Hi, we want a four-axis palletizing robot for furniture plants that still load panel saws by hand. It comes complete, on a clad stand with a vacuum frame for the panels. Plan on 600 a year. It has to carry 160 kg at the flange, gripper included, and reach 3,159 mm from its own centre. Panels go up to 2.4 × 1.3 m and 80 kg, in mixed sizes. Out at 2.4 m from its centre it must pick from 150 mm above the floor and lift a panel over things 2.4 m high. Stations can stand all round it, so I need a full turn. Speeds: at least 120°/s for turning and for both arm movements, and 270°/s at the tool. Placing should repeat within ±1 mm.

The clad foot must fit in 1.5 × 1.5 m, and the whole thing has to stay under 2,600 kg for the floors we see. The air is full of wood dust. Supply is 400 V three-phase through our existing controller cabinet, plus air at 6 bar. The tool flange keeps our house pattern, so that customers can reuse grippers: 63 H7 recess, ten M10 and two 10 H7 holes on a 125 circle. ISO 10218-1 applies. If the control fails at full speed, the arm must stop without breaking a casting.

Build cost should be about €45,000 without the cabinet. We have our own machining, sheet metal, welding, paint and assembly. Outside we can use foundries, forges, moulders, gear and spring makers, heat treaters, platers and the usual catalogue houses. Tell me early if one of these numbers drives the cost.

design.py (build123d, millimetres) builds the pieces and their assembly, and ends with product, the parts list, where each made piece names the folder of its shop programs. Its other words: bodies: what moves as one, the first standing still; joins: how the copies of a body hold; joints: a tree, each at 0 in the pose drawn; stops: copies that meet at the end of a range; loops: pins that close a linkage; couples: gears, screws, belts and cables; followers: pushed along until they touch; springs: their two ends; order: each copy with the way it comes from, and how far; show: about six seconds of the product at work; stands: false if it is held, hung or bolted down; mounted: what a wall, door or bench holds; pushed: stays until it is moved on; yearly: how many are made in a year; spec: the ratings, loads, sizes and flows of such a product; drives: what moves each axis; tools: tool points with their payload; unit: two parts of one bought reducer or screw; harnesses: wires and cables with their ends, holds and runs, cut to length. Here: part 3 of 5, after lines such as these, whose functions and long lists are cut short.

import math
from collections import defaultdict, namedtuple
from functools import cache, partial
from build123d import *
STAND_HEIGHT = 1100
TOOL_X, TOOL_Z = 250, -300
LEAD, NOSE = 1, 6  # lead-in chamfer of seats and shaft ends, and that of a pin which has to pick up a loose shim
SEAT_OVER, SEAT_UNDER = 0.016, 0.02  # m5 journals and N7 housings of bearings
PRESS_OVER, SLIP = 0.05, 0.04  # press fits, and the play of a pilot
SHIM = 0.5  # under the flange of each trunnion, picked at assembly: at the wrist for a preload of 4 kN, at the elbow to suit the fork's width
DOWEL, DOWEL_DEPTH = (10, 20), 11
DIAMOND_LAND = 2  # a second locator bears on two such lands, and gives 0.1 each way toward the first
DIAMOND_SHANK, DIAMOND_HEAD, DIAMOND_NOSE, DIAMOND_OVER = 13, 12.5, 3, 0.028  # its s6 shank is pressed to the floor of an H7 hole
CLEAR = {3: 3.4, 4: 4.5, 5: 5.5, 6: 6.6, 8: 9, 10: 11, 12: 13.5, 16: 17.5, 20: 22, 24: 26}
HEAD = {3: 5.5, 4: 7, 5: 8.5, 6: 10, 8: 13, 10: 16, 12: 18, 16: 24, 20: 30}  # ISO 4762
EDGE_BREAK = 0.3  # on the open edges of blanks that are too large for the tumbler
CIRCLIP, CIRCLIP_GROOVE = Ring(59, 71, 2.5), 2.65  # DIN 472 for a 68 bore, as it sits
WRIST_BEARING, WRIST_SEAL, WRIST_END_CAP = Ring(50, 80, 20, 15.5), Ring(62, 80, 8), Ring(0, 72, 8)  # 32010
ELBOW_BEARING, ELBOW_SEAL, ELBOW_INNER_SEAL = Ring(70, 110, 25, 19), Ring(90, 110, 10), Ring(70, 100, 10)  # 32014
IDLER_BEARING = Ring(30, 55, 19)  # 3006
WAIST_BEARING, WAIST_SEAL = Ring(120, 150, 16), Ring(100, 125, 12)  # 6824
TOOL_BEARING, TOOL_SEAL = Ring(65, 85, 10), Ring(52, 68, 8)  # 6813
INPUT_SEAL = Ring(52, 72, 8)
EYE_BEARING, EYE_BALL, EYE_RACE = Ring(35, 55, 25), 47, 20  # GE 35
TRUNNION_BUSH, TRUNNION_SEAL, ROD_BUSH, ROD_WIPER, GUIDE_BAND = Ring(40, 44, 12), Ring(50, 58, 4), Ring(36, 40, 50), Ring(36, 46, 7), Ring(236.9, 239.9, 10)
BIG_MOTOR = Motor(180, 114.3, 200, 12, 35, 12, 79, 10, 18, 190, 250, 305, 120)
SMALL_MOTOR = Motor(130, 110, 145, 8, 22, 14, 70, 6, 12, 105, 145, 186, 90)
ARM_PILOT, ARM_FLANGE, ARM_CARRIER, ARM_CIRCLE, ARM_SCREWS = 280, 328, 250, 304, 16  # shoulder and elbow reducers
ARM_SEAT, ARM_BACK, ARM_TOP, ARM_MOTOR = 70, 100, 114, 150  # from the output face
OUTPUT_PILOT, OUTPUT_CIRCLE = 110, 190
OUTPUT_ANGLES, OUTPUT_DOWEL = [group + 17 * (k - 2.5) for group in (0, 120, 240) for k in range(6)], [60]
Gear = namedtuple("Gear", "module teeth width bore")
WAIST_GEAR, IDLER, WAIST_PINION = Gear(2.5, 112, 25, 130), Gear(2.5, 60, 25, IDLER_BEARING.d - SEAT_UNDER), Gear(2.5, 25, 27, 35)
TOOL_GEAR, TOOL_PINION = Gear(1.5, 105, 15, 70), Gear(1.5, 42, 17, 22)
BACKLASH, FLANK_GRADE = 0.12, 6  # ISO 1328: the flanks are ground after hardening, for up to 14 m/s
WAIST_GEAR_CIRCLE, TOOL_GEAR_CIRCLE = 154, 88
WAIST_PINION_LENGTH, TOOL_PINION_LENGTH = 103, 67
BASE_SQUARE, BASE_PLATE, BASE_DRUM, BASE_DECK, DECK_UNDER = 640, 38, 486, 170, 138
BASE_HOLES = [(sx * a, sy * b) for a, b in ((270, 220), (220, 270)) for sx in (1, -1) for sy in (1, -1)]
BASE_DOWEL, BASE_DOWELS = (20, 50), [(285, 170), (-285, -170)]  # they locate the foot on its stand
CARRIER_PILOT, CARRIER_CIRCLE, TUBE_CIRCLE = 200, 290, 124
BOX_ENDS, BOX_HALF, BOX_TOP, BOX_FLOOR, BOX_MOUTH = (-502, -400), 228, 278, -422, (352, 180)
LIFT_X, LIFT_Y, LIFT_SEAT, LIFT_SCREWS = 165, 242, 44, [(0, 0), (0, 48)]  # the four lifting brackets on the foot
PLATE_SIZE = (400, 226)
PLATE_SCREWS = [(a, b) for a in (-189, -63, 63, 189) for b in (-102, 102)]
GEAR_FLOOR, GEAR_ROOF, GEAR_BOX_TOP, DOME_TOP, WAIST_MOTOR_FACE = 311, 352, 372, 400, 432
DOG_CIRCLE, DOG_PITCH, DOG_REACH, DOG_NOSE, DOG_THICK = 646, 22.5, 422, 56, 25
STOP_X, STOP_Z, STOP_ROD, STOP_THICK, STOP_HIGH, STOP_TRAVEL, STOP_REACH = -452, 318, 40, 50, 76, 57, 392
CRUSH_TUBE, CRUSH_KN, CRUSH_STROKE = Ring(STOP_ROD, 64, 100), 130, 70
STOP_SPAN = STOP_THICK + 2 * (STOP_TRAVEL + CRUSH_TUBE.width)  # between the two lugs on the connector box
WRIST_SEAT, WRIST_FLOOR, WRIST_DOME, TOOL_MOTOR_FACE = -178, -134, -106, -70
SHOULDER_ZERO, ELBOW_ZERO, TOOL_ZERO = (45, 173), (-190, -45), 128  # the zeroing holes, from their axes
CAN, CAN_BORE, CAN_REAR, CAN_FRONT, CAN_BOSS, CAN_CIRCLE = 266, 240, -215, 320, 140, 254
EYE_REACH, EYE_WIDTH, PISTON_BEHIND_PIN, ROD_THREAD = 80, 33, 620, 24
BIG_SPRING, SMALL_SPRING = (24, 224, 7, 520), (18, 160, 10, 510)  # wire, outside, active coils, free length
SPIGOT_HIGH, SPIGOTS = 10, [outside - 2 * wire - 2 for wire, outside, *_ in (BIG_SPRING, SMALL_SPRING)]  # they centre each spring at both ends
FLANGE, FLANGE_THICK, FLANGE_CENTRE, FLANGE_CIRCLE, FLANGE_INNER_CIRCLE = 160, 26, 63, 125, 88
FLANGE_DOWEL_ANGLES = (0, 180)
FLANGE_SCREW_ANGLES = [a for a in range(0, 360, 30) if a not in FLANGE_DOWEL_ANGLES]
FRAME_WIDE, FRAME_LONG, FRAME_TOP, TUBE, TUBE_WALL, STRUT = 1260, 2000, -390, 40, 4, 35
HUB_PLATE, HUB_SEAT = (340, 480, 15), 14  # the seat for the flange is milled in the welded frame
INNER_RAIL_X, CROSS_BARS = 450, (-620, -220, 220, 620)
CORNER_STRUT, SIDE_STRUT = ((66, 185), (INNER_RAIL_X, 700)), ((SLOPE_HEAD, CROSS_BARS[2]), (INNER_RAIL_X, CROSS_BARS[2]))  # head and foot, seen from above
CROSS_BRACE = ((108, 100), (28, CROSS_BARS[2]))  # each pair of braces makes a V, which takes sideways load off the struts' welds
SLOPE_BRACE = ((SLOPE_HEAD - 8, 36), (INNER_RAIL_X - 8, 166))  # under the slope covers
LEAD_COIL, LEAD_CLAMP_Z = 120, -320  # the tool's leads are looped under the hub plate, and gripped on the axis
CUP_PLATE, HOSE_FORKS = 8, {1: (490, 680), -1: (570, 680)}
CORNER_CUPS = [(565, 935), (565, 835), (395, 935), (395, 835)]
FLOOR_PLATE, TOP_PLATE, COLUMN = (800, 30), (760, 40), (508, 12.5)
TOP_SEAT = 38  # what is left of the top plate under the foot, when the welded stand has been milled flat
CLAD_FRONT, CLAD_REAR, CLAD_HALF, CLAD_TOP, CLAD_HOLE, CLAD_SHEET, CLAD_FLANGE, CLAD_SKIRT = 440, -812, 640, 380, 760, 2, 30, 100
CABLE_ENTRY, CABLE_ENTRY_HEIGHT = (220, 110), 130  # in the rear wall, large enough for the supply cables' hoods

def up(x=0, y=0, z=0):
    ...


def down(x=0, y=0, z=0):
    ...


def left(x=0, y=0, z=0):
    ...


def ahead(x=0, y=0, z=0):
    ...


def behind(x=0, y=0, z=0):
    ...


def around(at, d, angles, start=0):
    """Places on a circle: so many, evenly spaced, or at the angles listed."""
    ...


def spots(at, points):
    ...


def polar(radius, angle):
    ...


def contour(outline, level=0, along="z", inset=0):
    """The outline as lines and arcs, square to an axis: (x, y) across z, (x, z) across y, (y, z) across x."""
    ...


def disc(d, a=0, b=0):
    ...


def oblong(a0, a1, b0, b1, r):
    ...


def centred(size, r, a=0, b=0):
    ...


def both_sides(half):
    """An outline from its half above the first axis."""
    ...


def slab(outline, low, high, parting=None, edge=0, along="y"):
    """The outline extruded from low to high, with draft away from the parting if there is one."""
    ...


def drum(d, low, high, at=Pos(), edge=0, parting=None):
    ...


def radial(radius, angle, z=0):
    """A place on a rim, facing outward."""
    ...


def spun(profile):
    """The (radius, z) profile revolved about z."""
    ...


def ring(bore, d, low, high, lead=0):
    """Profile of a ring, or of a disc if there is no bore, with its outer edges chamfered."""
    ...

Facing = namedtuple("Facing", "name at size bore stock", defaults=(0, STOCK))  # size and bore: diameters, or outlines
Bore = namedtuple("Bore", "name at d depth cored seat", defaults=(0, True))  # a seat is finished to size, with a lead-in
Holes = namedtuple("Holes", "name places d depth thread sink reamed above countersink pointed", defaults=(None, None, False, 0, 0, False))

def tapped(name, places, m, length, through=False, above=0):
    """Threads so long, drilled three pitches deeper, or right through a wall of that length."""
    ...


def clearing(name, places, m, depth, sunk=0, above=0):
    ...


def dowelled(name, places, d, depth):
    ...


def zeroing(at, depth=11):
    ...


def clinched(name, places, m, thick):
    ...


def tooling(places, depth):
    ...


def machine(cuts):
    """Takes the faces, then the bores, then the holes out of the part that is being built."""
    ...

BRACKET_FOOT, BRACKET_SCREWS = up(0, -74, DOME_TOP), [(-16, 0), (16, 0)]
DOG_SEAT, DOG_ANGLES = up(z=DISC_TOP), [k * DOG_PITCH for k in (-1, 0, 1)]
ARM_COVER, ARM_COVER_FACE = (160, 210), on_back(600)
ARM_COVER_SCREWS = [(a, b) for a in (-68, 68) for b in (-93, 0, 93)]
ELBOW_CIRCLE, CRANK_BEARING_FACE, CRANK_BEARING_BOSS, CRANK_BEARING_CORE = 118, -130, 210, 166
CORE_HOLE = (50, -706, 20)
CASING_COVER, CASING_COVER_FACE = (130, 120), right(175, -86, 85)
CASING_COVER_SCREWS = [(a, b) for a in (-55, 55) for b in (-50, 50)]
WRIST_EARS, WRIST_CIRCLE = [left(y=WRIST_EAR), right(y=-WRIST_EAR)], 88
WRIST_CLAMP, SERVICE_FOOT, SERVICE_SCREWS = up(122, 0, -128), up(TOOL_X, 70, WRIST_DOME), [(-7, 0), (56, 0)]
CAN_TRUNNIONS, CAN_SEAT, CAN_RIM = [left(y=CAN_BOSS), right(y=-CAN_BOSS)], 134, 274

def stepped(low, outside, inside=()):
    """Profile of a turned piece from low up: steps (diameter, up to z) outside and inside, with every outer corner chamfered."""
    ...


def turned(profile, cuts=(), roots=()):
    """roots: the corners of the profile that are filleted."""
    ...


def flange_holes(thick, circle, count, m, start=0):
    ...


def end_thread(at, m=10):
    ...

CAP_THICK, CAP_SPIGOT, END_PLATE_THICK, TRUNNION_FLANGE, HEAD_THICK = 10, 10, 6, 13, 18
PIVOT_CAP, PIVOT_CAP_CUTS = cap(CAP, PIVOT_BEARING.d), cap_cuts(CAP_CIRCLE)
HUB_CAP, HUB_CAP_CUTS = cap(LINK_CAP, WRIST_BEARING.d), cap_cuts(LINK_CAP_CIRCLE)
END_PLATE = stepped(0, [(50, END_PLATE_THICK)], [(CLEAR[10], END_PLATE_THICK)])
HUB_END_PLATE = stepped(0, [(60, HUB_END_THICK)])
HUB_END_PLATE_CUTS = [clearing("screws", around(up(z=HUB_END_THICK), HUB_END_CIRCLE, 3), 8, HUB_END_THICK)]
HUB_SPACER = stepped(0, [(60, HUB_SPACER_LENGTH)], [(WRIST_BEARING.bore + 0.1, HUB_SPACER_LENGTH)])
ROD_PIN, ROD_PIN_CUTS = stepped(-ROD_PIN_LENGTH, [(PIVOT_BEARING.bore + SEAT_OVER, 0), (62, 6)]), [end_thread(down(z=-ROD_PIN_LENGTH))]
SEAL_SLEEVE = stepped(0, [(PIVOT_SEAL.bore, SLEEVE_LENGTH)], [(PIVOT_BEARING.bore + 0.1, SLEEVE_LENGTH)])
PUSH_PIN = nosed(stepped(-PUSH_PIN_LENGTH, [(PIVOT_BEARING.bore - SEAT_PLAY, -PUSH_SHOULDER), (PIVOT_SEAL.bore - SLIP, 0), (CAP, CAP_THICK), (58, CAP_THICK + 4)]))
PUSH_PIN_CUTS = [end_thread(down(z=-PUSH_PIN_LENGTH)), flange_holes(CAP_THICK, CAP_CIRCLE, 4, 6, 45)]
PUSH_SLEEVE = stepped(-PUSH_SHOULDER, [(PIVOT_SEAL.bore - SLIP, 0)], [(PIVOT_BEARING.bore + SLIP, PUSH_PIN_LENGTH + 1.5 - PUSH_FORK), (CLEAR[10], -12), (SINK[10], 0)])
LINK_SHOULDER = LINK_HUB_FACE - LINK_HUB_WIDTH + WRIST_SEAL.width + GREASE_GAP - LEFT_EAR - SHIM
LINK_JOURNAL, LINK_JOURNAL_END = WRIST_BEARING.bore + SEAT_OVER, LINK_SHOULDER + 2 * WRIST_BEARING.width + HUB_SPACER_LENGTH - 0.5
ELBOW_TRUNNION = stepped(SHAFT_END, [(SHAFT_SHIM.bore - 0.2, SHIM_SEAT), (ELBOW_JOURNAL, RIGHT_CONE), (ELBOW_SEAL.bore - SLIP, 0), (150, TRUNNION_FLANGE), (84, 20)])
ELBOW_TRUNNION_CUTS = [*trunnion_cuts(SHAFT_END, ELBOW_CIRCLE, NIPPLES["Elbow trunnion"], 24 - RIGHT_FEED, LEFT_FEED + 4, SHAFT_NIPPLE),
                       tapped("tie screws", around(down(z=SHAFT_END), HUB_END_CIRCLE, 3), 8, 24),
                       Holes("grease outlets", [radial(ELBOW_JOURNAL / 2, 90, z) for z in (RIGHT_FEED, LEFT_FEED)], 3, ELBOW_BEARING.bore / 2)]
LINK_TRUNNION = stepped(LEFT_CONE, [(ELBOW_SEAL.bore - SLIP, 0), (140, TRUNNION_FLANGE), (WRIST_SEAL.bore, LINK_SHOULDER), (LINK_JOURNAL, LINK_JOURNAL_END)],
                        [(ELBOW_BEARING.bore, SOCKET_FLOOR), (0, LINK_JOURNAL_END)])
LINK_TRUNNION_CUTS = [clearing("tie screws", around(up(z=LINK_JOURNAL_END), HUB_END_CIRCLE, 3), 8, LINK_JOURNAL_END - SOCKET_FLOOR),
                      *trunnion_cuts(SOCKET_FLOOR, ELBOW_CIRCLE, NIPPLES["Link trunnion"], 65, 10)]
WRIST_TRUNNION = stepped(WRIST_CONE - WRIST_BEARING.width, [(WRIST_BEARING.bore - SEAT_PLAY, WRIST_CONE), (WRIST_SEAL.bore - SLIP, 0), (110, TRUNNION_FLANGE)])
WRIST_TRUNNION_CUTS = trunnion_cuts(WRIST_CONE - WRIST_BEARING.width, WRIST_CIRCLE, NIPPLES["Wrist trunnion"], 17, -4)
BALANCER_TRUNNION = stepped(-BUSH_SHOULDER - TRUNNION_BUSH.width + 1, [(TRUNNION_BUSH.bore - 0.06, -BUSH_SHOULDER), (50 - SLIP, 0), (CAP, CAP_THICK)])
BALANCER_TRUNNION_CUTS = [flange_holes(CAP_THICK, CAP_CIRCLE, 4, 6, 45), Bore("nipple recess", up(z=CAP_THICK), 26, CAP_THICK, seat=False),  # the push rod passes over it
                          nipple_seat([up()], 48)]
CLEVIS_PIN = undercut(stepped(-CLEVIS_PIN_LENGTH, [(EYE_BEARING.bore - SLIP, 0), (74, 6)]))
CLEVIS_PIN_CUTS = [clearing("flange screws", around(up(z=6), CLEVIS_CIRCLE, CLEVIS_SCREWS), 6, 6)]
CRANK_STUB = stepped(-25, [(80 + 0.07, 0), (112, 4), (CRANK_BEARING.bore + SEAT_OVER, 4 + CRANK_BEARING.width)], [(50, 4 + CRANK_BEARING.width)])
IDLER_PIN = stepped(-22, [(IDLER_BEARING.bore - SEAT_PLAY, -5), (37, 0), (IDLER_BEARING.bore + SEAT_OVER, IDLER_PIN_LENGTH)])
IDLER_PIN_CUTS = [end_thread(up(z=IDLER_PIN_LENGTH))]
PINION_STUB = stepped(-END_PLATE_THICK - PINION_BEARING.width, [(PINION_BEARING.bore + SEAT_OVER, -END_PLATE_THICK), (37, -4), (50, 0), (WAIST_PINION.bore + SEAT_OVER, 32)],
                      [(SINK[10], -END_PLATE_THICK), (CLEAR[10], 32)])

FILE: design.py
WAIST_TUBE_LENGTH = DOME_TOP + 8 - DECK_UNDER
WAIST_TUBE = stepped(-6, [(138, 0), (WAIST_SEAL.bore - 0.06, WAIST_TUBE_LENGTH)], [(90, WAIST_TUBE_LENGTH)])
WAIST_TUBE_CUTS = [clearing("flange screws", around(down(z=-6), TUBE_CIRCLE, 4), 6, 6)]
WRIST_TUBE_LENGTH = WRIST_DOME - TOOL_Z - FLANGE_THICK
WRIST_TUBE = stepped(-18, [(50 + PRESS_OVER, 0), (TOOL_SEAL.bore, WRIST_TUBE_LENGTH)], [(43, WRIST_TUBE_LENGTH)])
TOOL_FLANGE = stepped(0, [(FLANGE, FLANGE_THICK), (70 - SLIP, FLANGE_THICK + 4)], [(FLANGE_CENTRE, 8), (44, FLANGE_THICK - 14), (50, FLANGE_THICK + 4)])
TOOL_FLANGE_CUTS = [clearing("reducer screws", around(down(), FLANGE_INNER_CIRCLE, 8, 22.5), 10, FLANGE_THICK, sunk=11),
                    tapped("tool screws", around(down(), FLANGE_CIRCLE, FLANGE_SCREW_ANGLES), 10, 17),
                    dowelled("tool dowels", around(down(), FLANGE_CIRCLE, FLANGE_DOWEL_ANGLES), 10, 8)]
SPRING_SEAT, HEAD_NOSE, PISTON_THICK, PISTON_HUB = 8, 32, 18, 2 * SPIGOT_HIGH
BALANCER_HEAD = stepped(-SPRING_SEAT - PISTON_HUB, [(SPIGOTS[1], -SPRING_SEAT - SPIGOT_HIGH), (SPIGOTS[0], -SPRING_SEAT), (CAN_BORE - 0.1, 0), (CAN_RIM, HEAD_THICK), (80, HEAD_NOSE)],
                        [(ROD_BUSH.d, HEAD_NOSE - ROD_WIPER.width), (ROD_WIPER.d, HEAD_NOSE)])
BALANCER_HEAD_CUTS = [flange_holes(HEAD_THICK, CAN_CIRCLE, 12, 8, 15)]
PISTON = stepped(-PISTON_THICK, [(CAN_BORE - 1, 0), (SPIGOTS[0], SPIGOT_HIGH), (SPIGOTS[1], PISTON_HUB)], [(24.1, PISTON_HUB)])
BAND_GROOVE = GUIDE_BAND._replace(width=GUIDE_BAND.width + 0.2)  # in the middle of its rim
PISTON_ROD_BODY = PISTON_BEHIND_PIN - PISTON_HUB - EYE_REACH
ROD_THREADS, ROD_RELIEF = [(-38, -63), (PISTON_ROD_BODY + 6, PISTON_ROD_BODY + 34)], 20


def threaded_end(root, tip):
    """From the relief out to the tip."""
    step = math.copysign((ROD_THREAD - ROD_RELIEF) / 2, tip - root)
    return [(ROD_RELIEF / 2, root - 3 * step), (ROD_RELIEF / 2, root), (ROD_THREAD / 2, root + step), (ROD_THREAD / 2, tip - step), (ROD_RELIEF / 2, tip), (0, tip)]


ROD_RADIUS = ROD_BUSH.bore / 2 - 0.03
PISTON_ROD = [*threaded_end(*ROD_THREADS[0])[::-1], (ROD_THREAD / 2, -32), (ROD_THREAD / 2, 0), *ring(0, 2 * ROD_RADIUS, 0, PISTON_ROD_BODY, LEAD)[1:-1], *threaded_end(*ROD_THREADS[1])]
STOP_ROD_SIZE = STOP_ROD - 0.1
STOP_BAR, STOP_BAR_CUTS = stepped(0, [(STOP_ROD_SIZE, STOP_SPAN)]), [end_thread(at, 16) for at in (down(), up(z=STOP_SPAN))]


def make_pivot_cap():
    return turned(PIVOT_CAP, PIVOT_CAP_CUTS)


def make_hub_cap():
    return turned(HUB_CAP, HUB_CAP_CUTS)


def make_hub_spacer():
    return turned(HUB_SPACER)


def make_hub_end_plate():
    return turned(HUB_END_PLATE, HUB_END_PLATE_CUTS)


def make_rod_pin():
    return turned(ROD_PIN, ROD_PIN_CUTS)


def make_seal_sleeve():
    return turned(SEAL_SLEEVE)


def make_end_plate():
    return turned(END_PLATE)


def make_push_pin():
    return turned(PUSH_PIN, PUSH_PIN_CUTS)


def make_push_sleeve():
    return turned(PUSH_SLEEVE)


def make_elbow_trunnion():
    return turned(ELBOW_TRUNNION, ELBOW_TRUNNION_CUTS)


def make_link_trunnion():
    return turned(LINK_TRUNNION, LINK_TRUNNION_CUTS, [(LINK_JOURNAL / 2, LINK_SHOULDER)])


def make_wrist_trunnion():
    return turned(WRIST_TRUNNION, WRIST_TRUNNION_CUTS)


def make_balancer_trunnion():
    return turned(BALANCER_TRUNNION, BALANCER_TRUNNION_CUTS)


def make_clevis_pin():
    return turned(CLEVIS_PIN, CLEVIS_PIN_CUTS)


def make_crank_stub():
    return turned(CRANK_STUB)


def make_idler_pin():
    return turned(IDLER_PIN, IDLER_PIN_CUTS)


def make_pinion_stub():
    return turned(PINION_STUB)


def make_waist_tube():
    return turned(WAIST_TUBE, WAIST_TUBE_CUTS)


def make_wrist_tube():
    return turned(WRIST_TUBE)


def make_tool_flange():
    return turned(TOOL_FLANGE, TOOL_FLANGE_CUTS)


def make_balancer_head():
    return turned(BALANCER_HEAD, BALANCER_HEAD_CUTS)


def make_piston():
    with BuildPart() as piston:
        add(turned(PISTON))
        add(washer(BAND_GROOVE).moved(up(z=-(PISTON_THICK + BAND_GROOVE.width) / 2)), mode=Mode.SUBTRACT)
    return piston.part


def make_piston_rod():
    return turned(PISTON_ROD)


def make_stop_rod():
    return turned(STOP_BAR, STOP_BAR_CUTS)


# ================================================================ gears
def tip(gear):
    return gear.module * (gear.teeth + 2)

def tooth_gaps(gear, low, high):
    """What the hob takes out: 20 degree involute gaps, with a tooth left standing on +x."""
    pitch = gear.module * gear.teeth / 2
    base, root, outside = pitch * math.cos(math.radians(20)), pitch - 1.25 * gear.module, pitch + gear.module + 0.2

    def flank(r, side):
        roll = math.acos(base / max(r, base))
        half_tooth = (math.pi * gear.module / 2 - BACKLASH) / (2 * pitch) + math.tan(math.radians(20)) - math.radians(20) - math.tan(roll) + roll
        return polar(r, side * (180 / gear.teeth - math.degrees(half_tooth)))

    start = max(base, root)
    with BuildPart() as gap:
        with BuildSketch(Plane.XY.offset(low)):
            with BuildLine():
                for side in (1, -1):
                    ThreePointArc(flank(start, side), flank((start + outside) / 2, side), flank(outside, side))
                    if start > root:
                        Line(flank(root, side), flank(start, side))
                for r in (root, outside):
                    Line(flank(r, 1), flank(r, -1))
            make_face()
        extrude(amount=high - low, dir=(0, 0, 1))
    return [gap.part.solid().moved(Rot(0, 0, (k + 0.5) * 360 / gear.teeth)) for k in range(gear.teeth)]


def keyway_reach(motor):
    """DIN 6885 hub keyway, from the axis."""
    return motor.shaft / 2 + (3.3 if motor.key > 6 else 2.8)


def toothed(gear, profile, cuts=(), motor=None):
    with BuildPart() as wheel:
        add(turned(profile, cuts))
        add(tooth_gaps(gear, -1, gear.width + 1), mode=Mode.SUBTRACT)
        if motor:
            with BuildSketch():
                Rectangle(keyway_reach(motor), motor.key, align=(Align.MIN, Align.CENTER))
            extrude(amount=max(z for _, z in profile), mode=Mode.SUBTRACT)
    return wheel.part


WAIST_GEAR_BLANK = stepped(0, [(tip(WAIST_GEAR), WAIST_GEAR.width)], [(WAIST_GEAR.bore, WAIST_GEAR.width)])
WAIST_GEAR_CUTS = [flange_holes(WAIST_GEAR.width, WAIST_GEAR_CIRCLE, 6, 8), tooling(around(up(z=WAIST_GEAR.width), 220, 2, 30), 28)]
TOOL_GEAR_BLANK = stepped(0, [(tip(TOOL_GEAR), TOOL_GEAR.width)], [(TOOL_GEAR.bore, TOOL_GEAR.width)])
TOOL_GEAR_CUTS = [flange_holes(TOOL_GEAR.width, TOOL_GEAR_CIRCLE, 6, 6), tooling(around(up(z=TOOL_GEAR.width), 124, 2, 30), 18)]
IDLER_BLANK = stepped(0, [(tip(IDLER), IDLER.width)], [(IDLER.bore, IDLER_BEARING.width), (49, IDLER.width)])
WAIST_PINION_BLANK = stepped(0, [(tip(WAIST_PINION), WAIST_PINION.width), (54, WAIST_PINION_LENGTH)], [(WAIST_PINION.bore, WAIST_PINION_LENGTH)])
TOOL_PINION_BLANK = stepped(0, [(tip(TOOL_PINION), TOOL_PINION.width), (38, TOOL_PINION_LENGTH)], [(TOOL_PINION.bore, TOOL_PINION_LENGTH)])


def make_waist_gear():
    return toothed(WAIST_GEAR, WAIST_GEAR_BLANK, WAIST_GEAR_CUTS)


def make_tool_gear():
    return toothed(TOOL_GEAR, TOOL_GEAR_BLANK, TOOL_GEAR_CUTS)


def make_idler():
    return toothed(IDLER, IDLER_BLANK)


def make_waist_pinion():
    return toothed(WAIST_PINION, WAIST_PINION_BLANK, motor=BIG_MOTOR)


def make_tool_pinion():
    return toothed(TOOL_PINION, TOOL_PINION_BLANK, motor=SMALL_MOTOR)


# ================================================================ sheet and plate
Sheet = namedtuple("Sheet", "thick outline holes flanges cuts brushed", defaults=((), (), (), False))  # brushed: its cut edges are broken on both sides
Flange = namedtuple("Flange", "start end outline holes", defaults=((),))  # bent up at a radius of one thickness; start to end runs anticlockwise


def lip(start, end, height, holes=()):
    """A plain flange along a whole edge, so high above its bend."""
    length = math.dist(start, end)
    return Flange(start, end, [(0, 0, 0), (length, 0, 0), (length, height, 3), (0, height, 3)], holes)


def pierced(outline, holes):
    return Face(contour(outline), [contour(hole) for hole in holes])


def holes_at(d, points):
    return [disc(d, *p) for p in points]


def leaf(sheet, outline, holes, roots):
    """One flat of a sheet; roots: the middles of the edges that run on into a bend. The break is left off screw holes and the ends of bends"""
    with BuildPart() as flat:
        extrude(pierced(outline, holes), sheet.thick, dir=(0, 0, 1))
        if sheet.brushed:
            rims = [edge for face in flat.faces().filter_by(Axis.Z) for wire in face.wires() if wire.length > 100 for edge in wire.edges()]
            chamfer([edge for edge in rims if all(math.dist(tuple(edge @ 0.5)[:2], root) > 0.01 for root in roots)], EDGE_BREAK)
    return flat.part


def folded(sheet):
    t = sheet.thick
    with BuildPart() as part:
        add(leaf(sheet, sheet.outline, sheet.holes, [[(a + b) / 2 for a, b in zip(flange.start, flange.end)] for flange in sheet.flanges]))
        for flange in sheet.flanges:
            start, run = Vector(flange.start), Vector(flange.end) - Vector(flange.start)
            outward, rise = run.normalized().cross(Vector(0, 0, 1)), Vector(0, 0, t)
            edge = Face(Wire.make_polygon([start, start + run, start + run + rise, start + rise]))
            revolve(edge, Axis(start + 2 * rise, -run), 90)
            wall = Plane(start + 2 * rise + outward * t, run, outward)
            add(leaf(sheet, flange.outline, flange.holes, [(run.length / 2, 0)]).moved(wall.location))
        machine(sheet.cuts)
    return part.part


PANEL_THICK, GASKET, BOARD_THICK = 5, 1, 1.6
SOCKET_PITCH = 95  # leaves 45 between the levers, for their swing and a finger
MAIN_SOCKETS, USER_SOCKET = {key: (-140 + k * SOCKET_PITCH, 22) for k, key in enumerate(("power", "second power", "signal"))}, (130, -68)
SOCKET_EARTH = down(0, -36, -22)  # the terminal of a socket's leading PE contact
SOCKET_CUTOUT, SOCKET_HOLES = (36, 86), [(a, b) for a in (-16, 16) for b in (-51.5, 51.5)]  # heavy-duty bulkhead housing, size 16 B
SOCKET_SCREWS = [(x + a, y + b) for x, y in MAIN_SOCKETS.values() for a, b in SOCKET_HOLES]
BASE_AIR_PORTS, EARTH_AT = [(-145 + 40 * k, -68) for k in range(6)], (-92, 72)
HATCH_AT, HATCH_SIZE, HATCH_WINDOW, HATCH_SCREWS = (130, 20), (90, 138), (78, 110), [(a, b) for a in (-34, 34) for b in (-62, 62)]
BOARD, BOARD_AT, BOARD_HOLES = (56, 64), (0, 20), [(a, b) for a in (-23, 23) for b in (-27, 27)]
BATTERY_AT, BATTERY_SCREWS = (0, -35), [(-33, 0), (33, 0)]
CONNECTOR_PLATE = Sheet(PANEL_THICK, centred(PLATE_SIZE, 8),
                        [*holes_at(CLEAR[6], PLATE_SCREWS), *holes_at(20.4, [USER_SOCKET, *BASE_AIR_PORTS]), centred(HATCH_WINDOW, 4, *HATCH_AT),
                         *(centred(SOCKET_CUTOUT, 3, *at) for at in MAIN_SOCKETS.values())],
                        cuts=[tapped("socket screws", spots(up(z=PANEL_THICK), SOCKET_SCREWS), 4, PANEL_THICK, True),
                              tapped("hatch screws", spots(up(*HATCH_AT, PANEL_THICK), HATCH_SCREWS), 4, PANEL_THICK, True),
                              tapped("earth stud", [up(*EARTH_AT, PANEL_THICK)], 6, PANEL_THICK, True)])
BATTERY_HATCH = Sheet(PANEL_THICK, centred(HATCH_SIZE, 6),
                      cuts=[clearing("screws", spots(up(z=PANEL_THICK), HATCH_SCREWS), 4, PANEL_THICK),
                            tapped("board spacers", spots(up(*BOARD_AT, PANEL_THICK), BOARD_HOLES), 3, PANEL_THICK, True),
                            tapped("battery screws", spots(up(*BATTERY_AT, PANEL_THICK), BATTERY_SCREWS), 3, PANEL_THICK, True)])
HATCH_GASKET = Sheet(GASKET, centred(HATCH_SIZE, 6), [*holes_at(CLEAR[4], HATCH_SCREWS), centred(HATCH_WINDOW, 4)])
PLATE_GASKET = Sheet(GASKET, centred(PLATE_SIZE, 8), [*holes_at(CLEAR[6], PLATE_SCREWS), centred(BOX_MOUTH, 14)])
ARM_COVER_SHEET = Sheet(3, centred(ARM_COVER, 12), holes_at(CLEAR[6], ARM_COVER_SCREWS))
CASING_COVER_SHEET = Sheet(PANEL_THICK, centred(CASING_COVER, 12),  # its screws lie flush, to pass between the lower arm's ears
                           cuts=[Holes("screws", spots(up(z=PANEL_THICK), CASING_COVER_SCREWS), CLEAR[5], PANEL_THICK + 2, countersink=11.3)])
CAN_COVER_SHEET = Sheet(3, [(*polar(r, a), round_, "centre") for k in range(3) for r, a, round_ in ((52, 180 + 120 * k, 13), (10, 240 + 120 * k, 34))],
                        [*holes_at(CLEAR[6], [polar(52, 180 + 120 * k) for k in range(3)]), disc(CORE_HOLE[0])])
DOG_HALF = [(DOG_REACH, DOG_NOSE / 2, 3), (382, DOG_NOSE / 2, 12), (346, 62, 20), (*polar(349, 19), 100), (*polar(344, 28), 5), (*polar(303, 28), 0)]
WAIST_DOG = Sheet(DOG_THICK, [*DOG_HALF, (0, 0, -302, "centre"), *both_sides(DOG_HALF)[len(DOG_HALF):]],
                  cuts=[clearing("screws", around(up(z=DOG_THICK), DOG_CIRCLE, DOG_ANGLES), 16, DOG_THICK)])
WAIST_STOP = Sheet(STOP_THICK, oblong(-STOP_HIGH / 2, -STOP_X - STOP_REACH, -STOP_HIGH / 2, STOP_HIGH / 2, 5),  # the box's top keeps it from turning
                   cuts=[Bore("rod bore", up(z=STOP_THICK), STOP_ROD, STOP_THICK + 1)])
LIFT_BRACKET = Sheet(40, [(0, 0, 26, "centre"), (27, 84, 30), (72, 112, 20), (72, 204, 36), (-72, 204, 36), (-72, 112, 20), (-27, 84, 30)],
                     [[(side * 20, 152, 25, "centre") for side in (1, -1)]], cuts=[clearing("screws", spots(up(z=40), LIFT_SCREWS), 16, 40)])


def flange_shim(d, bore, circle):
    return Sheet(SHIM, disc(d), [disc(bore + 2), *holes_at(CLEAR[8], [polar(circle / 2, 60 * k) for k in range(6)])])


ELBOW_SHIM, WRIST_SHIM = flange_shim(138, ELBOW_SEAL.bore, ELBOW_CIRCLE), flange_shim(108, WRIST_SEAL.bore, WRIST_CIRCLE)
HOOD_OUT, HOOD_LOW, HOOD_HIGH, HOOD_HALF, HOOD_LEG, FAN, FAN_AT, FAN_PITCH = 122, 83, 346, 90, 136, 150, 96, 124
HOOD_TAB = [(-48, 22, 6), (0, 22, 4), (0, 0, 0), (HOOD_HIGH, 0, 0), (HOOD_HIGH, HOOD_LEG, 4), (-48, HOOD_LEG, 6)]
HOOD_SCREWS = [(47 - HOOD_LOW, HOOD_OUT - 4 - x) for x in (-4, 44)]
FAN_SCREWS = [(a * FAN_PITCH / 2, b * FAN_PITCH / 2) for a in (1, -1) for b in (1, -1)]
FAN_HOOD = Sheet(2, oblong(-HOOD_HALF, HOOD_HALF, 0, HOOD_HIGH, 0), [disc(138, 0, FAN_AT), oblong(-40, 40, 174, 292, 8)],
                 [Flange((HOOD_HALF, 0), (HOOD_HALF, HOOD_HIGH), HOOD_TAB, holes_at(7, HOOD_SCREWS)),
                  Flange((-HOOD_HALF, HOOD_HIGH), (-HOOD_HALF, 0), [(HOOD_HIGH - a, b, r) for a, b, r in HOOD_TAB], holes_at(7, [(HOOD_HIGH - a, b) for a, b in HOOD_SCREWS])),
                  lip((HOOD_HALF, HOOD_HIGH), (-HOOD_HALF, HOOD_HIGH), 120)],
                 [clinched("fan nuts", spots(down(0, FAN_AT), FAN_SCREWS), 4, 2)], brushed=True)
BRACKET_CLAMP, BRACKET_RISE = (14, 175), 68  # forward and up from the bracket's foot, and the slope of the bundle there
HARNESS_BRACKET = Sheet(3, [(-32, 6, 0), (32, 6, 0), (32, 110, 30), (*BRACKET_CLAMP, 24, "centre"), (-32, 110, 30)], [disc(CLEAR[8], *BRACKET_CLAMP)],
                        [lip((-32, 6), (32, 6), 26, holes_at(CLEAR[6], [(32 + x, 16) for x, _ in BRACKET_SCREWS]))])
SERVICE_HIGH, SERVICE_FROM, SERVICE_TO, SERVICE_BACK = 250, -40, 100, 32
WING_HIGH, WING_REACH = 216, SERVICE_FOOT.position.Y + SERVICE_BACK  # a wing holds the tool's leads over its axis
WRIST_AIR_PORTS, WRIST_SOCKET = [(x, v) for v in (24, 56) for x in (-22, 8, 38)], (76, 40)
SERVICE_PLATE = Sheet(3, oblong(SERVICE_FROM, SERVICE_TO, 6, SERVICE_HIGH - 6, 0), (),
                      [lip((SERVICE_FROM, 6), (SERVICE_TO, 6), 38, holes_at(CLEAR[6], [(x - SERVICE_FROM, SERVICE_BACK - 6) for x, _ in SERVICE_SCREWS])),
                       lip((SERVICE_TO, SERVICE_HIGH - 6), (SERVICE_FROM, SERVICE_HIGH - 6), 74, holes_at(20.4, [(SERVICE_TO - x, v) for x, v in [*WRIST_AIR_PORTS, WRIST_SOCKET]])),
                       lip((SERVICE_FROM, WING_HIGH + 18), (SERVICE_FROM, WING_HIGH - 18), WING_REACH + 10, [disc(CLEAR[8], 18, WING_REACH - 6)])])

ANCHORS = [(a * 355, b * 355) for a, b in ((1, 0.6), (1, -0.6), (-1, 0.6), (-1, -0.6), (0.6, 1), (-0.6, 1), (0.6, -1), (-0.6, -1))]
FLOOR_SHEET = Sheet(FLOOR_PLATE[1], centred(2 * FLOOR_PLATE[:1], 40), [disc(400)], cuts=[Holes("anchor holes", spots(up(z=FLOOR_PLATE[1]), ANCHORS), 24, FLOOR_PLATE[1] + 2)])
TOP_SHEET = Sheet(TOP_PLATE[1], centred(2 * TOP_PLATE[:1], 40), [disc(400)],
                  cuts=[tooling(around(up(z=TOP_PLATE[1]), 980, 4, 45), TOP_PLATE[1] + 4),
                        Facing("robot seat", up(z=TOP_SEAT), 900, 390, TOP_PLATE[1] - TOP_SEAT),
                        tapped("robot bolts", spots(up(z=TOP_SEAT), BASE_HOLES), 20, TOP_SEAT, True),
                        dowelled("robot dowels", spots(up(z=TOP_SEAT), BASE_DOWELS), BASE_DOWEL[0], BASE_DOWEL[1] / 2)])
GUSSET_SHEET = Sheet(12, [(20, 0, 0), (260, 0, 0), (260, 25, 0), (25, 420, 0), (0, 420, 0), (0, 20, 0)])
COLUMN_LENGTH = STAND_HEIGHT - FLOOR_PLATE[1] - TOP_SEAT
CLAD_MIDDLE, CLAD_LONG, CLAD_HIGH = (CLAD_FRONT + CLAD_REAR) / 2, (CLAD_FRONT - CLAD_REAR) / 2, STAND_HEIGHT + CLAD_TOP - CLAD_SHEET
CLAD_EDGE, CLAD_CORNER_SCREWS, CLAD_SIDE_SCREWS, CLAD_END_SCREWS = 20, (120, 740, 1360), (-540, 540), (-60, 60)


def clad_panel(half, inset, screws):
    """A wall of the cladding, with a flange at the floor and one under the top."""
    low, high, reach = 2 * CLAD_SHEET, CLAD_HIGH - 2 * CLAD_SHEET, half - inset
    anchors = holes_at(CLEAR[8], [(100, 16), (2 * reach - 100, 16)])
    return ([lip((-reach, low), (reach, low), CLAD_FLANGE, anchors), lip((reach, high), (-reach, high), CLAD_FLANGE)],
            [clinched("top nuts", [left(x, CLAD_HIGH, CLAD_EDGE) for x in screws], 5, CLAD_SHEET)], low, high)


def side_panel():
    half = CLAD_LONG - 3 * CLAD_SHEET
    flanges, cuts, low, high = clad_panel(half, 0, CLAD_SIDE_SCREWS)
    corners = [face(side * (CLAD_LONG - CLAD_SHEET), y, CLAD_EDGE) for face, side in ((ahead, 1), (behind, -1)) for y in CLAD_CORNER_SCREWS]
    return Sheet(CLAD_SHEET, oblong(-half, half, low, high, 0), (), [*flanges, lip((half, low), (half, high), CLAD_FLANGE), lip((-half, high), (-half, low), CLAD_FLANGE)],
                 [*cuts, clinched("corner nuts", corners, 5, CLAD_SHEET)])


def end_panel():
    flanges, cuts, low, high = clad_panel(CLAD_HALF, 38, CLAD_END_SCREWS)
    reach = CLAD_HALF - 38
    side = [(reach, low, 0), (reach, low + 3, 1), (reach + 3, low + 3, 1), (reach + 3, 0, 0), (CLAD_HALF, 0, 0)]
    side += [(a, CLAD_HIGH - b, r) for a, b, r in side[::-1]]
    return Sheet(CLAD_SHEET, side + [(-a, b, r) for a, b, r in side[::-1]],
                 holes_at(6, [(way * (CLAD_HALF - CLAD_EDGE), y) for way in (1, -1) for y in CLAD_CORNER_SCREWS]), flanges, cuts, brushed=True)


def top_panel(side):
    """Half the lid, upside down, with the skirt that laps over the walls."""
    corners = [(CLAD_FRONT, 0.5), (CLAD_FRONT, CLAD_HALF), (CLAD_REAR, CLAD_HALF), (CLAD_REAR, 0.5)]
    outline = [*((*corner, 0) for corner in corners), (-CLAD_HOLE / 2 - 0.5, 0.5, 0), (0, 0, -CLAD_HOLE / 2, "centre"), (CLAD_HOLE / 2 + 0.5, 0.5, 0)]
    flipped = lambda points: [(a, -side * b, *more) for a, b, *more in points][::-side]
    rim = flipped(corners)
    return Sheet(CLAD_SHEET, flipped(outline), holes_at(6, flipped(TOP_SCREWS)), [lip(start, end, CLAD_SKIRT - 2 * CLAD_SHEET) for start, end in zip(rim, rim[1:])],
                 brushed=True)


SIDE_PANEL, END_PANEL = side_panel(), end_panel()
ENTRY_FACE, ENTRY_SCREWS = down(0, CABLE_ENTRY_HEIGHT), [(a * (CABLE_ENTRY[0] / 2 + 12), b * 40) for a in (1, -1) for b in (1, -1)]
REAR_PANEL = END_PANEL._replace(holes=[*END_PANEL.holes, centred(CABLE_ENTRY, 8, 0, CABLE_ENTRY_HEIGHT)],
                                cuts=[*END_PANEL.cuts, clinched("brush plate nuts", spots(ENTRY_FACE, ENTRY_SCREWS), 5, CLAD_SHEET)])
TOP_SCREWS = [*((CLAD_MIDDLE + x, CLAD_HALF - CLAD_EDGE) for x in CLAD_SIDE_SCREWS), (CLAD_FRONT - CLAD_EDGE, CLAD_END_SCREWS[1]), (CLAD_REAR + CLAD_EDGE, CLAD_END_SCREWS[1])]
TOP_PANEL, MIRRORED_TOP_PANEL = top_panel(1), top_panel(-1)

HUB_SHEET = Sheet(HUB_PLATE[2], centred(HUB_PLATE, 20), [disc(56)], brushed=True,
                  cuts=[tooling(spots(up(z=HUB_PLATE[2]), [(x, y) for x in (-150, 150) for y in (-150, 150)]), HUB_PLATE[2] + 4),
                        Facing("flange seat", up(z=HUB_SEAT), FLANGE + 10, 50, HUB_PLATE[2] - HUB_SEAT),
                        clearing("flange screws", around(up(z=HUB_SEAT), FLANGE_CIRCLE, FLANGE_SCREW_ANGLES), 10, HUB_SEAT),
                        dowelled("flange dowels", around(up(z=HUB_SEAT), FLANGE_CIRCLE, FLANGE_DOWEL_ANGLES), 10, HUB_SEAT + 2),
                        zeroing(up(TOOL_ZERO, 0, HUB_PLATE[2]), HUB_PLATE[2] + 2)])
LEAD_SPAN = CROSS_BARS[2] - TUBE / 2
LEAD_BRIDGE = Sheet(CUP_PLATE, [(-LEAD_SPAN, -TUBE, 0), (LEAD_SPAN, -TUBE, 0), (LEAD_SPAN, 0, 0), (40, 0, 20), (0, LEAD_CLAMP_Z - FRAME_TOP, 16, "centre"), (-40, 0, 20), (-LEAD_SPAN, 0, 0)],
                    [disc(CLEAR[8], 0, LEAD_CLAMP_Z - FRAME_TOP)], brushed=True)
CORNER_MIDDLE = (480, 885)
CORNER_SHEET = Sheet(CUP_PLATE, centred((280, 200), 10), [centred((80, 60), 12)],
                     cuts=[tapped("cup stems", [up(x - CORNER_MIDDLE[0], y - CORNER_MIDDLE[1], CUP_PLATE) for x, y in CORNER_CUPS], 16, CUP_PLATE, True)])
CUP_BRIDGE_SHEET = Sheet(CUP_PLATE, oblong(-115, 60, -30, 30, 8), cuts=[tapped("cup stem", [up(z=CUP_PLATE)], 16, CUP_PLATE, True)])
MANIFOLD, MANIFOLD_Y, MANIFOLD_SCREWS, PORT_PITCH = (320, 110, 84), 400, [(a, b) for a in (-170, 170) for b in (-40, 40)], 14
TRAY_NEAR, TRAY_FAR = CROSS_BARS[2] - MANIFOLD_Y - 8, CROSS_BARS[3] - MANIFOLD_Y + 8
TRAY_HALF = [(TRAY_FAR, 190, 10), (TRAY_NEAR, 190, 10), (TRAY_NEAR, 56, 6), (TRAY_NEAR + 44, 56, 10)]  # notched round the braces' feet
TRAY_SHEET = Sheet(4, [(b, a, r) for a, b, r in both_sides(TRAY_HALF)], [oblong(-140, 140, 90, 190, 20)], brushed=True,
                   cuts=[clinched("manifold nuts", spots(up(z=4), MANIFOLD_SCREWS), 5, 4)])
SLOPE_SHEET = Sheet(2, centred((470, HUB_PLATE[1]), 6), brushed=True)
DUCT_LONG, DUCT_WIDE, DUCT_HIGH, DUCT_AT = 330, 170, 48, (530, 405)
DUCT_SHEET = Sheet(2, centred((DUCT_WIDE - 8, DUCT_LONG), 0), (),
                   [lip((way * (DUCT_WIDE / 2 - 4), -way * DUCT_LONG / 2), (way * (DUCT_WIDE / 2 - 4), way * DUCT_LONG / 2), DUCT_HIGH - 4) for way in (1, -1)],
                   brushed=True)


def make_connector_plate():
    return folded(CONNECTOR_PLATE)


def make_battery_hatch():
    return folded(BATTERY_HATCH)


def make_hatch_gasket():
    return folded(HATCH_GASKET)


def make_plate_gasket():
    return folded(PLATE_GASKET)


def make_arm_cover():
    return folded(ARM_COVER_SHEET)


def make_casing_cover():
    return folded(CASING_COVER_SHEET)


def make_can_cover():
    return folded(CAN_COVER_SHEET)


def make_waist_dog():
    return folded(WAIST_DOG)


def make_waist_stop():
    return folded(WAIST_STOP)


def make_lifting_bracket():
    return folded(LIFT_BRACKET)


def make_elbow_shim():
    return folded(ELBOW_SHIM)


def make_wrist_shim():
    return folded(WRIST_SHIM)


def make_fan_hood():
    return folded(FAN_HOOD)


def make_harness_bracket():
    return folded(HARNESS_BRACKET)


def make_service_plate():
    return folded(SERVICE_PLATE)


def make_floor_plate():
    return folded(FLOOR_SHEET)


def make_top_plate():
    return folded(TOP_SHEET)


def make_gusset():
    return folded(GUSSET_SHEET)


def make_side_panel():
    return folded(SIDE_PANEL)


def make_end_panel():
    return folded(END_PANEL)


def make_rear_panel():
    return folded(REAR_PANEL)


def make_top_panel():
    return folded(TOP_PANEL)


def make_mirrored_top_panel():
    return folded(MIRRORED_TOP_PANEL)


def make_lead_bridge():
    return folded(LEAD_BRIDGE)


def make_hub_plate():
    return folded(HUB_SHEET)


def make_corner_plate():
    return folded(CORNER_SHEET)


def make_cup_bridge():
    return folded(CUP_BRIDGE_SHEET)


def make_valve_tray():
    return folded(TRAY_SHEET)


def make_slope_cover():
    return folded(SLOPE_SHEET)


def make_hose_duct():
    return folded(DUCT_SHEET)


def make_battery_board():
    with BuildPart() as board:
        with BuildSketch():
            Rectangle(*BOARD)
            with Locations(*BOARD_HOLES):
                Circle(1.6, mode=Mode.SUBTRACT)
        extrude(amount=BOARD_THICK)
    return board.part


# ================================================================ sawn pieces
Bar = namedtuple("Bar", "size length mitre", defaults=(0,))
STRUT_RISE = -HUB_SEAT - FRAME_TOP


def strut(ends):
    run = math.dist(*ends)
    return Bar(STRUT, math.hypot(run, STRUT_RISE), math.degrees(math.atan2(run, STRUT_RISE)))


OUTER_RAIL, INNER_RAIL, END_RAIL = Bar(TUBE, FRAME_LONG), Bar(TUBE, FRAME_LONG - 2 * TUBE), Bar(TUBE, FRAME_WIDE - 2 * TUBE)
CROSS_BAR, CORNER_BAR, SIDE_BAR = Bar(TUBE, 2 * INNER_RAIL_X - TUBE), strut(CORNER_STRUT), strut(SIDE_STRUT)
CROSS_BRACE_BAR, SLOPE_BRACE_BAR = strut(CROSS_BRACE), strut(SLOPE_BRACE)


def sawn(bar):
    """Square tube along z, with parallel mitres."""
    with BuildPart() as tube:
        with BuildSketch(Plane.XY.offset(-bar.size)):
            RectangleRounded(bar.size, bar.size, 1)
            Rectangle(bar.size - 2 * TUBE_WALL, bar.size - 2 * TUBE_WALL, mode=Mode.SUBTRACT)
        extrude(amount=bar.length + 2 * bar.size)
        for z, keep in ((0, Keep.TOP), (bar.length, Keep.BOTTOM)):
            split(bisect_by=Plane(up(z=z) * Rot(0, -bar.mitre, 0)), keep=keep)
    return tube.part


def make_outer_rail():
    return sawn(OUTER_RAIL)


def make_inner_rail():
    return sawn(INNER_RAIL)


def make_end_rail():
    return sawn(END_RAIL)


def make_cross_bar():
    return sawn(CROSS_BAR)


def make_corner_strut():
    return sawn(CORNER_BAR)


def make_side_strut():
    return sawn(SIDE_BAR)


def make_cross_brace():
    return sawn(CROSS_BRACE_BAR)


def make_slope_brace():
    return sawn(SLOPE_BRACE_BAR)


def make_column():
    return turned(ring(COLUMN[0] - 2 * COLUMN[1], COLUMN[0], 0, COLUMN_LENGTH))


def spring(size, length):
    return turned(ring(size[1] - 2 * size[0], size[1], 0, length))


def make_outer_spring():
    return spring(BIG_SPRING, SPRING_LENGTH)


def make_inner_spring():
    return spring(SMALL_SPRING, INNER_SPRING_LENGTH)


def socket_screw(m, length):
    with BuildPart() as screw:
        add(spun([(0, -length), (m / 2 - 0.6, -length), (m / 2, 0.6 - length), (m / 2, 0), (HEAD[m] / 2, 0), (HEAD[m] / 2, 0.9 * m), (0.44 * HEAD[m], m), (0, m)]))
        with BuildSketch(Plane.XY.offset(m)):
            RegularPolygon(0.42 * m, 6, major_radius=False)
        extrude(amount=-0.55 * m, mode=Mode.SUBTRACT)
    return screw.part


def countersunk_screw(m, length, head=None):
    head = head or 2.24 * m
    body = spun([(0, -length), (m / 2, -length), (m / 2, (m - head) / 2), (head / 2, 0), (0, 0)])
    return body.cut(hexagon(round(0.6 * m), -0.4 * m, 0))


def hexagon(flats, low, high):
    return slab([(*polar(flats / math.sqrt(3), 60 * k), 0) for k in range(6)], low, high, along="z")


CORNER = 1  # of bearing rings


def raceway(size, z):
    """The radius at which a bearing's rollers or balls meet its outer ring; a cup has its back at z = 0."""
    return size.d / 2 - (size.d - size.bore) / 2 * (0.42 - 0.27 * z / size.width if size.cup else 0.3)


def inner_ring(size):
    """With its cage and its rollers or balls."""
    r, w, land = size.bore / 2, size.width, size.bore / 2 + (size.d - size.bore) / 6
    rollers = [(raceway(size, z) - 0.03, z) for z in (2, w - 2)]
    return spun([(r, CORNER), (r + CORNER, 0), (land, 0), (land, 2), *rollers, (land, w - 2), (land, w), (r + CORNER, w), (r, w - CORNER)])


def outer_ring(size):
    """A ball bearing's has a shoulder on each side of the balls."""
    r, w, race = size.d / 2, size.cup or size.width, raceway(size, 0)
    bore = [(raceway(size, w), w), (race, 0)] if size.cup else [(race - 1, w), (race - 1, w - 1.97), (race, w - 1.97), (race, 1.97), (race - 1, 1.97), (race - 1, 0)]
    return spun([(r - CORNER, 0), (r, CORNER), (r, w - CORNER), (r - CORNER, w), *bore])


def circlip():
    return spun(ring(CIRCLIP.bore, CIRCLIP.d, 0, CIRCLIP.width)).cut(slab(oblong(0, CIRCLIP.d, -9, 9, 0), 0, CIRCLIP.width, along="z"))


def end_cap(size):
    r, w = size.d / 2, size.width
    return spun([(0, 0), (r - 1, 0), (r, 1), (r, w), (r - 2, w), (r - 2, 1.5), (0, 1.5)])


def grease_nipple(m=6, length=5, flats=7):
    """DIN 71412 A."""
    head = spun([(0, 3), (2, 3), (2, 5.5), (3.25, 6.5), (3.25, 8), (2, 10), (0, 10)])
    return hexagon_screw(m, length, flats, 3).fuse(head).cut(drum(2, -length, 8))


def grease_vent():
    return hexagon_screw(6, 5, 8, 4).fuse(drum(6, 4, 7, edge=(0, 1))).cut(drum(3, -5, 5))


def diamond_pin():
    """Round where it is pressed in; the head is relieved to two lands, which face along y. The floors of its two holes keep it in place."""
    d, length = DOWEL[0], DIAMOND_SHANK + DIAMOND_HEAD
    shank, head, end = (d + DIAMOND_OVER) / 2, (d - SLIP) / 2, d / 2 - LEAD
    with BuildPart() as pin:
        add(spun([(0, 0), (end, 0), (shank, DIAMOND_NOSE), (shank, DIAMOND_SHANK), (head, DIAMOND_SHANK), (head, length - DIAMOND_NOSE), (end, length), (0, length)]))
        with BuildSketch(Plane.XY.offset(DIAMOND_SHANK)):
            Circle(d)
            land = math.sqrt((d - SLIP) ** 2 - DIAMOND_LAND ** 2) / 2
            tip = land / (1 - DIAMOND_LAND / (0.8 * d))
            Polygon((0.4 * d, 0), (0, tip), (-0.4 * d, 0), (0, -tip), align=None, mode=Mode.SUBTRACT)
        extrude(amount=length, mode=Mode.SUBTRACT)
    return pin.part


def crush_tube():
    """It folds at an even force, and is renewed after a crash; its two collars grip the rod."""
    bore, r, length = STOP_ROD_SIZE / 2 - 0.02, CRUSH_TUBE.d / 2, CRUSH_TUBE.width
    return spun([*ring(2 * bore, 2 * r, 0, length, 2), (bore, length - 4), (r - 4.5, length - 4), (r - 4.5, 4), (bore, 4)])


def washer(size):
    return spun(ring(size.bore, size.d, 0, size.width))


def lip_seal(size):
    r, big, w = size.bore / 2, size.d / 2, size.width
    return spun([(big, 0), (big, w), (r + 1, w), (r + 1, w / 2), (r, 2), (r, 1), (r + 2.5, 1), (r + 2.5, w - 2), (big - 1.5, w - 2), (big - 1.5, 0)])


def slim_seal(size):
    """Its lip points outward: it keeps dust out, and lets old grease leave."""
    r, big, w = size.bore / 2, size.d / 2, size.width
    return spun([(big, 0), (big, w), (big - 1, w), (big - 1, 1.5), (r + 1.5, 1.5), (r + 0.6, w - 0.5), (r, w - 0.5), (r, w - 1), (r + 0.8, 0)])


def bush(size):
    return spun(ring(size.bore, size.d, 0, size.width, 0.5))


O_RING_CORD, O_RING_GROOVE = 2.5, (3.4, 1.9)
TUBE_CORD, TUBE_GLAND = 5, (4.1, 5.8)  # O-rings round the two cable tubes: depth and length of their glands


def o_ring(bore, cord):
    return Solid.make_torus((bore + cord) / 2, cord / 2)


def o_ring_groove(bore, z, way):
    middle = bore + O_RING_CORD
    return spun(ring(middle - O_RING_GROOVE[0], middle + O_RING_GROOVE[0], *sorted((z, z + way * O_RING_GROOVE[1]))))


def motor_stator(m):
    """Flange, ribbed stator and end shields; z = 0 is the mounting face."""
    half, notch = m.square / 2 - 5, m.circle / 2 - HEAD[m.screw] / 2 - 3
    with BuildPart() as stator:
        add(slab(centred((m.square, m.square), m.square / 12), 0, m.flange, along="z"))
        add(drum(m.pilot - SLIP, -4, 0))
        with BuildSketch(Plane.XY.offset(m.flange)):
            Rectangle(2 * half, 2 * half)
            with PolarLocations(notch + 20, 4, 45):
                RectangleRounded(34, 34, 10, rotation=45, mode=Mode.SUBTRACT)
        extrude(amount=m.stator - m.flange)
        with BuildSketch(Plane.XY.offset(m.flange + 10)):
            with PolarLocations(half, 4), GridLocations(0, m.square / 8, 1, 4):
                RectangleRounded(8, m.square / 14, 2)
        extrude(amount=m.stator - m.flange - 20, mode=Mode.SUBTRACT)
        add(spun([(0, -5), (m.shaft / 2 + 5.05, -5), (m.shaft / 2 + 5.05, m.flange + 8), (m.square / 4 + 1, m.flange + 8), (m.square / 4 + 1, m.stator - 16),
                  (m.shaft / 2 + 0.05, m.stator - 16), (m.shaft / 2 + 0.05, m.stator), (0, m.stator)]), mode=Mode.SUBTRACT)
        machine([clearing("flange screws", around(up(z=m.flange), m.circle, 4, 45), m.screw, m.flange)])
    return stator.part


def motor_rotor(m):
    """Keyed shaft, magnets, brake disc and encoder disc."""
    brake, code = (m.stator + m.brake) / 2, m.brake + 16
    with BuildPart() as rotor:
        add(spun(stepped(-m.reach, [(m.shaft - 0.02, -m.collar), (m.shaft + 10, m.flange + 8.5), (m.square / 2, m.stator - 16.5), (m.shaft, brake - 4),
                                    (m.square * 0.6, brake + 4), (12, code), (m.cap / 2, code + 4)])))
        add(slab(oblong(0, keyway_reach(m) - 0.3, -m.key / 2 + 0.01, m.key / 2 - 0.01, 0), 4 - m.reach, -m.collar - 6, along="z"))
        machine([end_thread(down(z=-m.reach))])
    return rotor.part


def motor_sockets(m):
    """Mouths of the power socket and of the encoder's."""
    return left(0, m.square / 2 + 16, (m.stator + m.brake) / 2 + 4), left(0, m.cap / 2 + 16, (m.brake + m.encoder) / 2 + 2)


def socket_boss(at, d):
    return spun([(0, -26), (d / 2, -26), (d / 2, 0), (d / 2 - 2, 0), (d / 2 - 2, -2), (0, -2)]).moved(at)


def motor_brake(m):
    middle = (m.stator + m.brake) / 2
    with BuildPart() as brake:
        add(slab([(*polar(m.square * 0.49, 22.5 + 45 * k), 14) for k in range(8)], m.stator, m.brake, edge=(0, 8), along="z"))
        add(socket_boss(motor_sockets(m)[0], 40 if m is BIG_MOTOR else 30))
        add([socket_screw(5, 4).moved(at) for at in around(up(z=m.brake), m.cap + 13, 4, 22.5)])
        add([drum(m.shaft + 2, m.stator, m.brake), drum(m.square * 0.6 + 2, middle - 4.3, middle + 4.3)], mode=Mode.SUBTRACT)
    return brake.part


def motor_encoder(m):
    with BuildPart() as encoder:
        add(drum(m.cap, m.brake, m.encoder, edge=(0, 8)))
        add(socket_boss(motor_sockets(m)[1], 17))
        add([socket_screw(4, 4).moved(at) for at in around(up(z=m.encoder - 2), m.cap - 26, 4, 45)])
        add(drum(m.cap / 2 + 6, m.brake, m.brake + 24), mode=Mode.SUBTRACT)
    return encoder.part


def drain(r):
    """At the output end of a hollow reducer's case, between two of its bolts."""
    return radial(r.band / 2, 157.5 + 180 / r.count, r.skirt + 21)


def drain_cuts(at):
    return [tapped("grease drain", [at], 10, 11)._replace(depth=23)]


def hollow_case(r):
    sunk = r.screw + 1 if r.flange > r.band else 0
    with BuildPart() as case:
        add(drum(r.band, r.skirt, r.seat))
        add(spun(ring(0, r.flange, r.step, r.seat, LEAD)))
        add(drum(r.pilot - 3 * SLIP, r.seat, r.top))
        add([spun(carrier_outline(r, 0.1)), o_ring_groove(r.pilot + 2, r.seat, -1)], mode=Mode.SUBTRACT)
        machine([clearing("bolts", around(down(z=r.step), r.circle, r.count, 22.5), r.screw, r.seat - r.step, sunk), *drain_cuts(drain(r))])
    return case.part


def carrier_outline(r, play=0):
    d, low, high = r.carrier + play, r.skirt + 12 - play, r.seat - 10 + play
    return [(0, 0), (d / 2, 0), (d / 2, low), (d / 2 + 6, low), (d / 2 + 6, high), (d / 2, high), (d / 2, r.top - 4 + 50 * play), (0, r.top - 4 + 50 * play)]


WAIST_CARRIER_CUTS = [Bore("gland", down(z=-5), WAIST_SEAL.bore + 2 * TUBE_GLAND[0], TUBE_GLAND[1] - 1, seat=False),
                      tapped("base bolts", around(down(), CARRIER_CIRCLE, 12, 15), 16, 32)]
TOOL_CARRIER_CUTS = [Bore("flange pilot", down(), 70, 5), Bore("gland", down(z=5), TOOL_SEAL.bore + 2 * TUBE_GLAND[0], TUBE_GLAND[1] - 1, seat=False),
                     tapped("flange screws", around(down(), FLANGE_INNER_CIRCLE, 8, 22.5), 10, 24)]


def hollow_carrier(r, cuts, spigot=0):
    with BuildPart() as carrier:
        add(spun(carrier_outline(r)))
        if spigot:
            add(drum(spigot - SLIP, -5, 0))
        add([drum(r.sun[0], -6, r.top), drum(r.sun[1] + 0.1, r.top - 30.1, r.top - 7.9), drum(r.sun[2] + 0.1, r.top - 10, r.top)], mode=Mode.SUBTRACT)
        machine(cuts)
    return carrier.part

def sun_cuts(r, circle, m):
    return [tapped("gear screws", around(up(z=r.gear_at), circle, 6), m, 14, True)]


def hollow_sun(r, circle, m, bearing):
    bore, teeth, neck, flange = r.sun
    top = r.bearing_at + bearing.width
    steps = [(teeth, r.top - 8), (neck, r.gear_at - 14), (flange, r.gear_at), (neck - SLIP, r.bearing_at), (bearing.bore + SEAT_OVER, top)]
    return turned(stepped(r.top - 30, steps, [(bore, top)]), sun_cuts(r, circle, m))


def arm_carrier_outline(play=0):
    r = (ARM_CARRIER + play) / 2
    return [(0, 0), (r, 0), (r, 16 - play), (r + 7, 16 - play), (r + 7, 98 + play), (r, 98 + play), (r, ARM_TOP), (0, ARM_TOP)]


ARM_DRAIN = radial(ARM_PILOT / 2, 90, 22)


def arm_case():
    with BuildPart() as case:
        add(spun(stepped(4, [(ARM_PILOT - SLIP, ARM_SEAT), (ARM_FLANGE, ARM_BACK), (ARM_PILOT - SLIP, ARM_BACK + 12)])))
        add([spun(arm_carrier_outline(0.1)), o_ring_groove(ARM_PILOT + 4, ARM_SEAT, 1), o_ring_groove(ARM_PILOT + 4, ARM_BACK, -1)], mode=Mode.SUBTRACT)
        machine([clearing("bolts", around(up(z=ARM_BACK), ARM_CIRCLE, ARM_SCREWS), 12, ARM_BACK - ARM_SEAT), *drain_cuts(ARM_DRAIN)])
    return case.part


OUTPUT_SUNK, INPUT_LENGTH = 17, 112


def arm_carrier():
    with BuildPart() as carrier:
        add(spun(arm_carrier_outline()))
        add(drum(OUTPUT_PILOT - SLIP, -6, 0))
        add(drum(INPUT_SEAL.bore + 2, 12, ARM_TOP), mode=Mode.SUBTRACT)
        machine([clearing("output bolts", around(up(z=ARM_TOP), OUTPUT_CIRCLE, OUTPUT_ANGLES), 16, ARM_TOP, OUTPUT_SUNK),
                 dowelled("output dowel", [at * down() for at in around(up(), OUTPUT_CIRCLE, OUTPUT_DOWEL)], 10, 11)])
    return carrier.part


def input_gear():
    """The reducer's own input gear, keyed on the motor's shaft; z = 0 is the shaft's collar."""
    gear, socket = Gear(2, 20, 24, 0), BIG_MOTOR.reach - BIG_MOTOR.collar + 1
    with BuildPart() as part:
        add(spun(stepped(-INPUT_LENGTH, [(tip(gear), gear.width - INPUT_LENGTH), (34, -socket - 8), (INPUT_SEAL.bore, 0)], [(CLEAR[10], -socket), (BIG_MOTOR.shaft, 0)])))
        add(tooth_gaps(gear, -INPUT_LENGTH - 1, gear.width - INPUT_LENGTH + 1), mode=Mode.SUBTRACT)
        add(slab(oblong(0, keyway_reach(BIG_MOTOR), -BIG_MOTOR.key / 2, BIG_MOTOR.key / 2, 0), -socket, 0, along="z"), mode=Mode.SUBTRACT)
    return part.part


def eye_race():
    return spun(ring(0, EYE_BEARING.d, -EYE_RACE / 2, EYE_RACE / 2, CORNER)).cut(Solid.make_sphere(EYE_BALL / 2 + 0.03))


def eye_ball():
    return Solid.make_sphere(EYE_BALL / 2) & spun(ring(EYE_BEARING.bore, EYE_BEARING.d, -EYE_BEARING.width / 2, EYE_BEARING.width / 2))


def shim(size):
    return spun(ring(size.bore + 0.2, size.d - 0.2, 0, size.width))
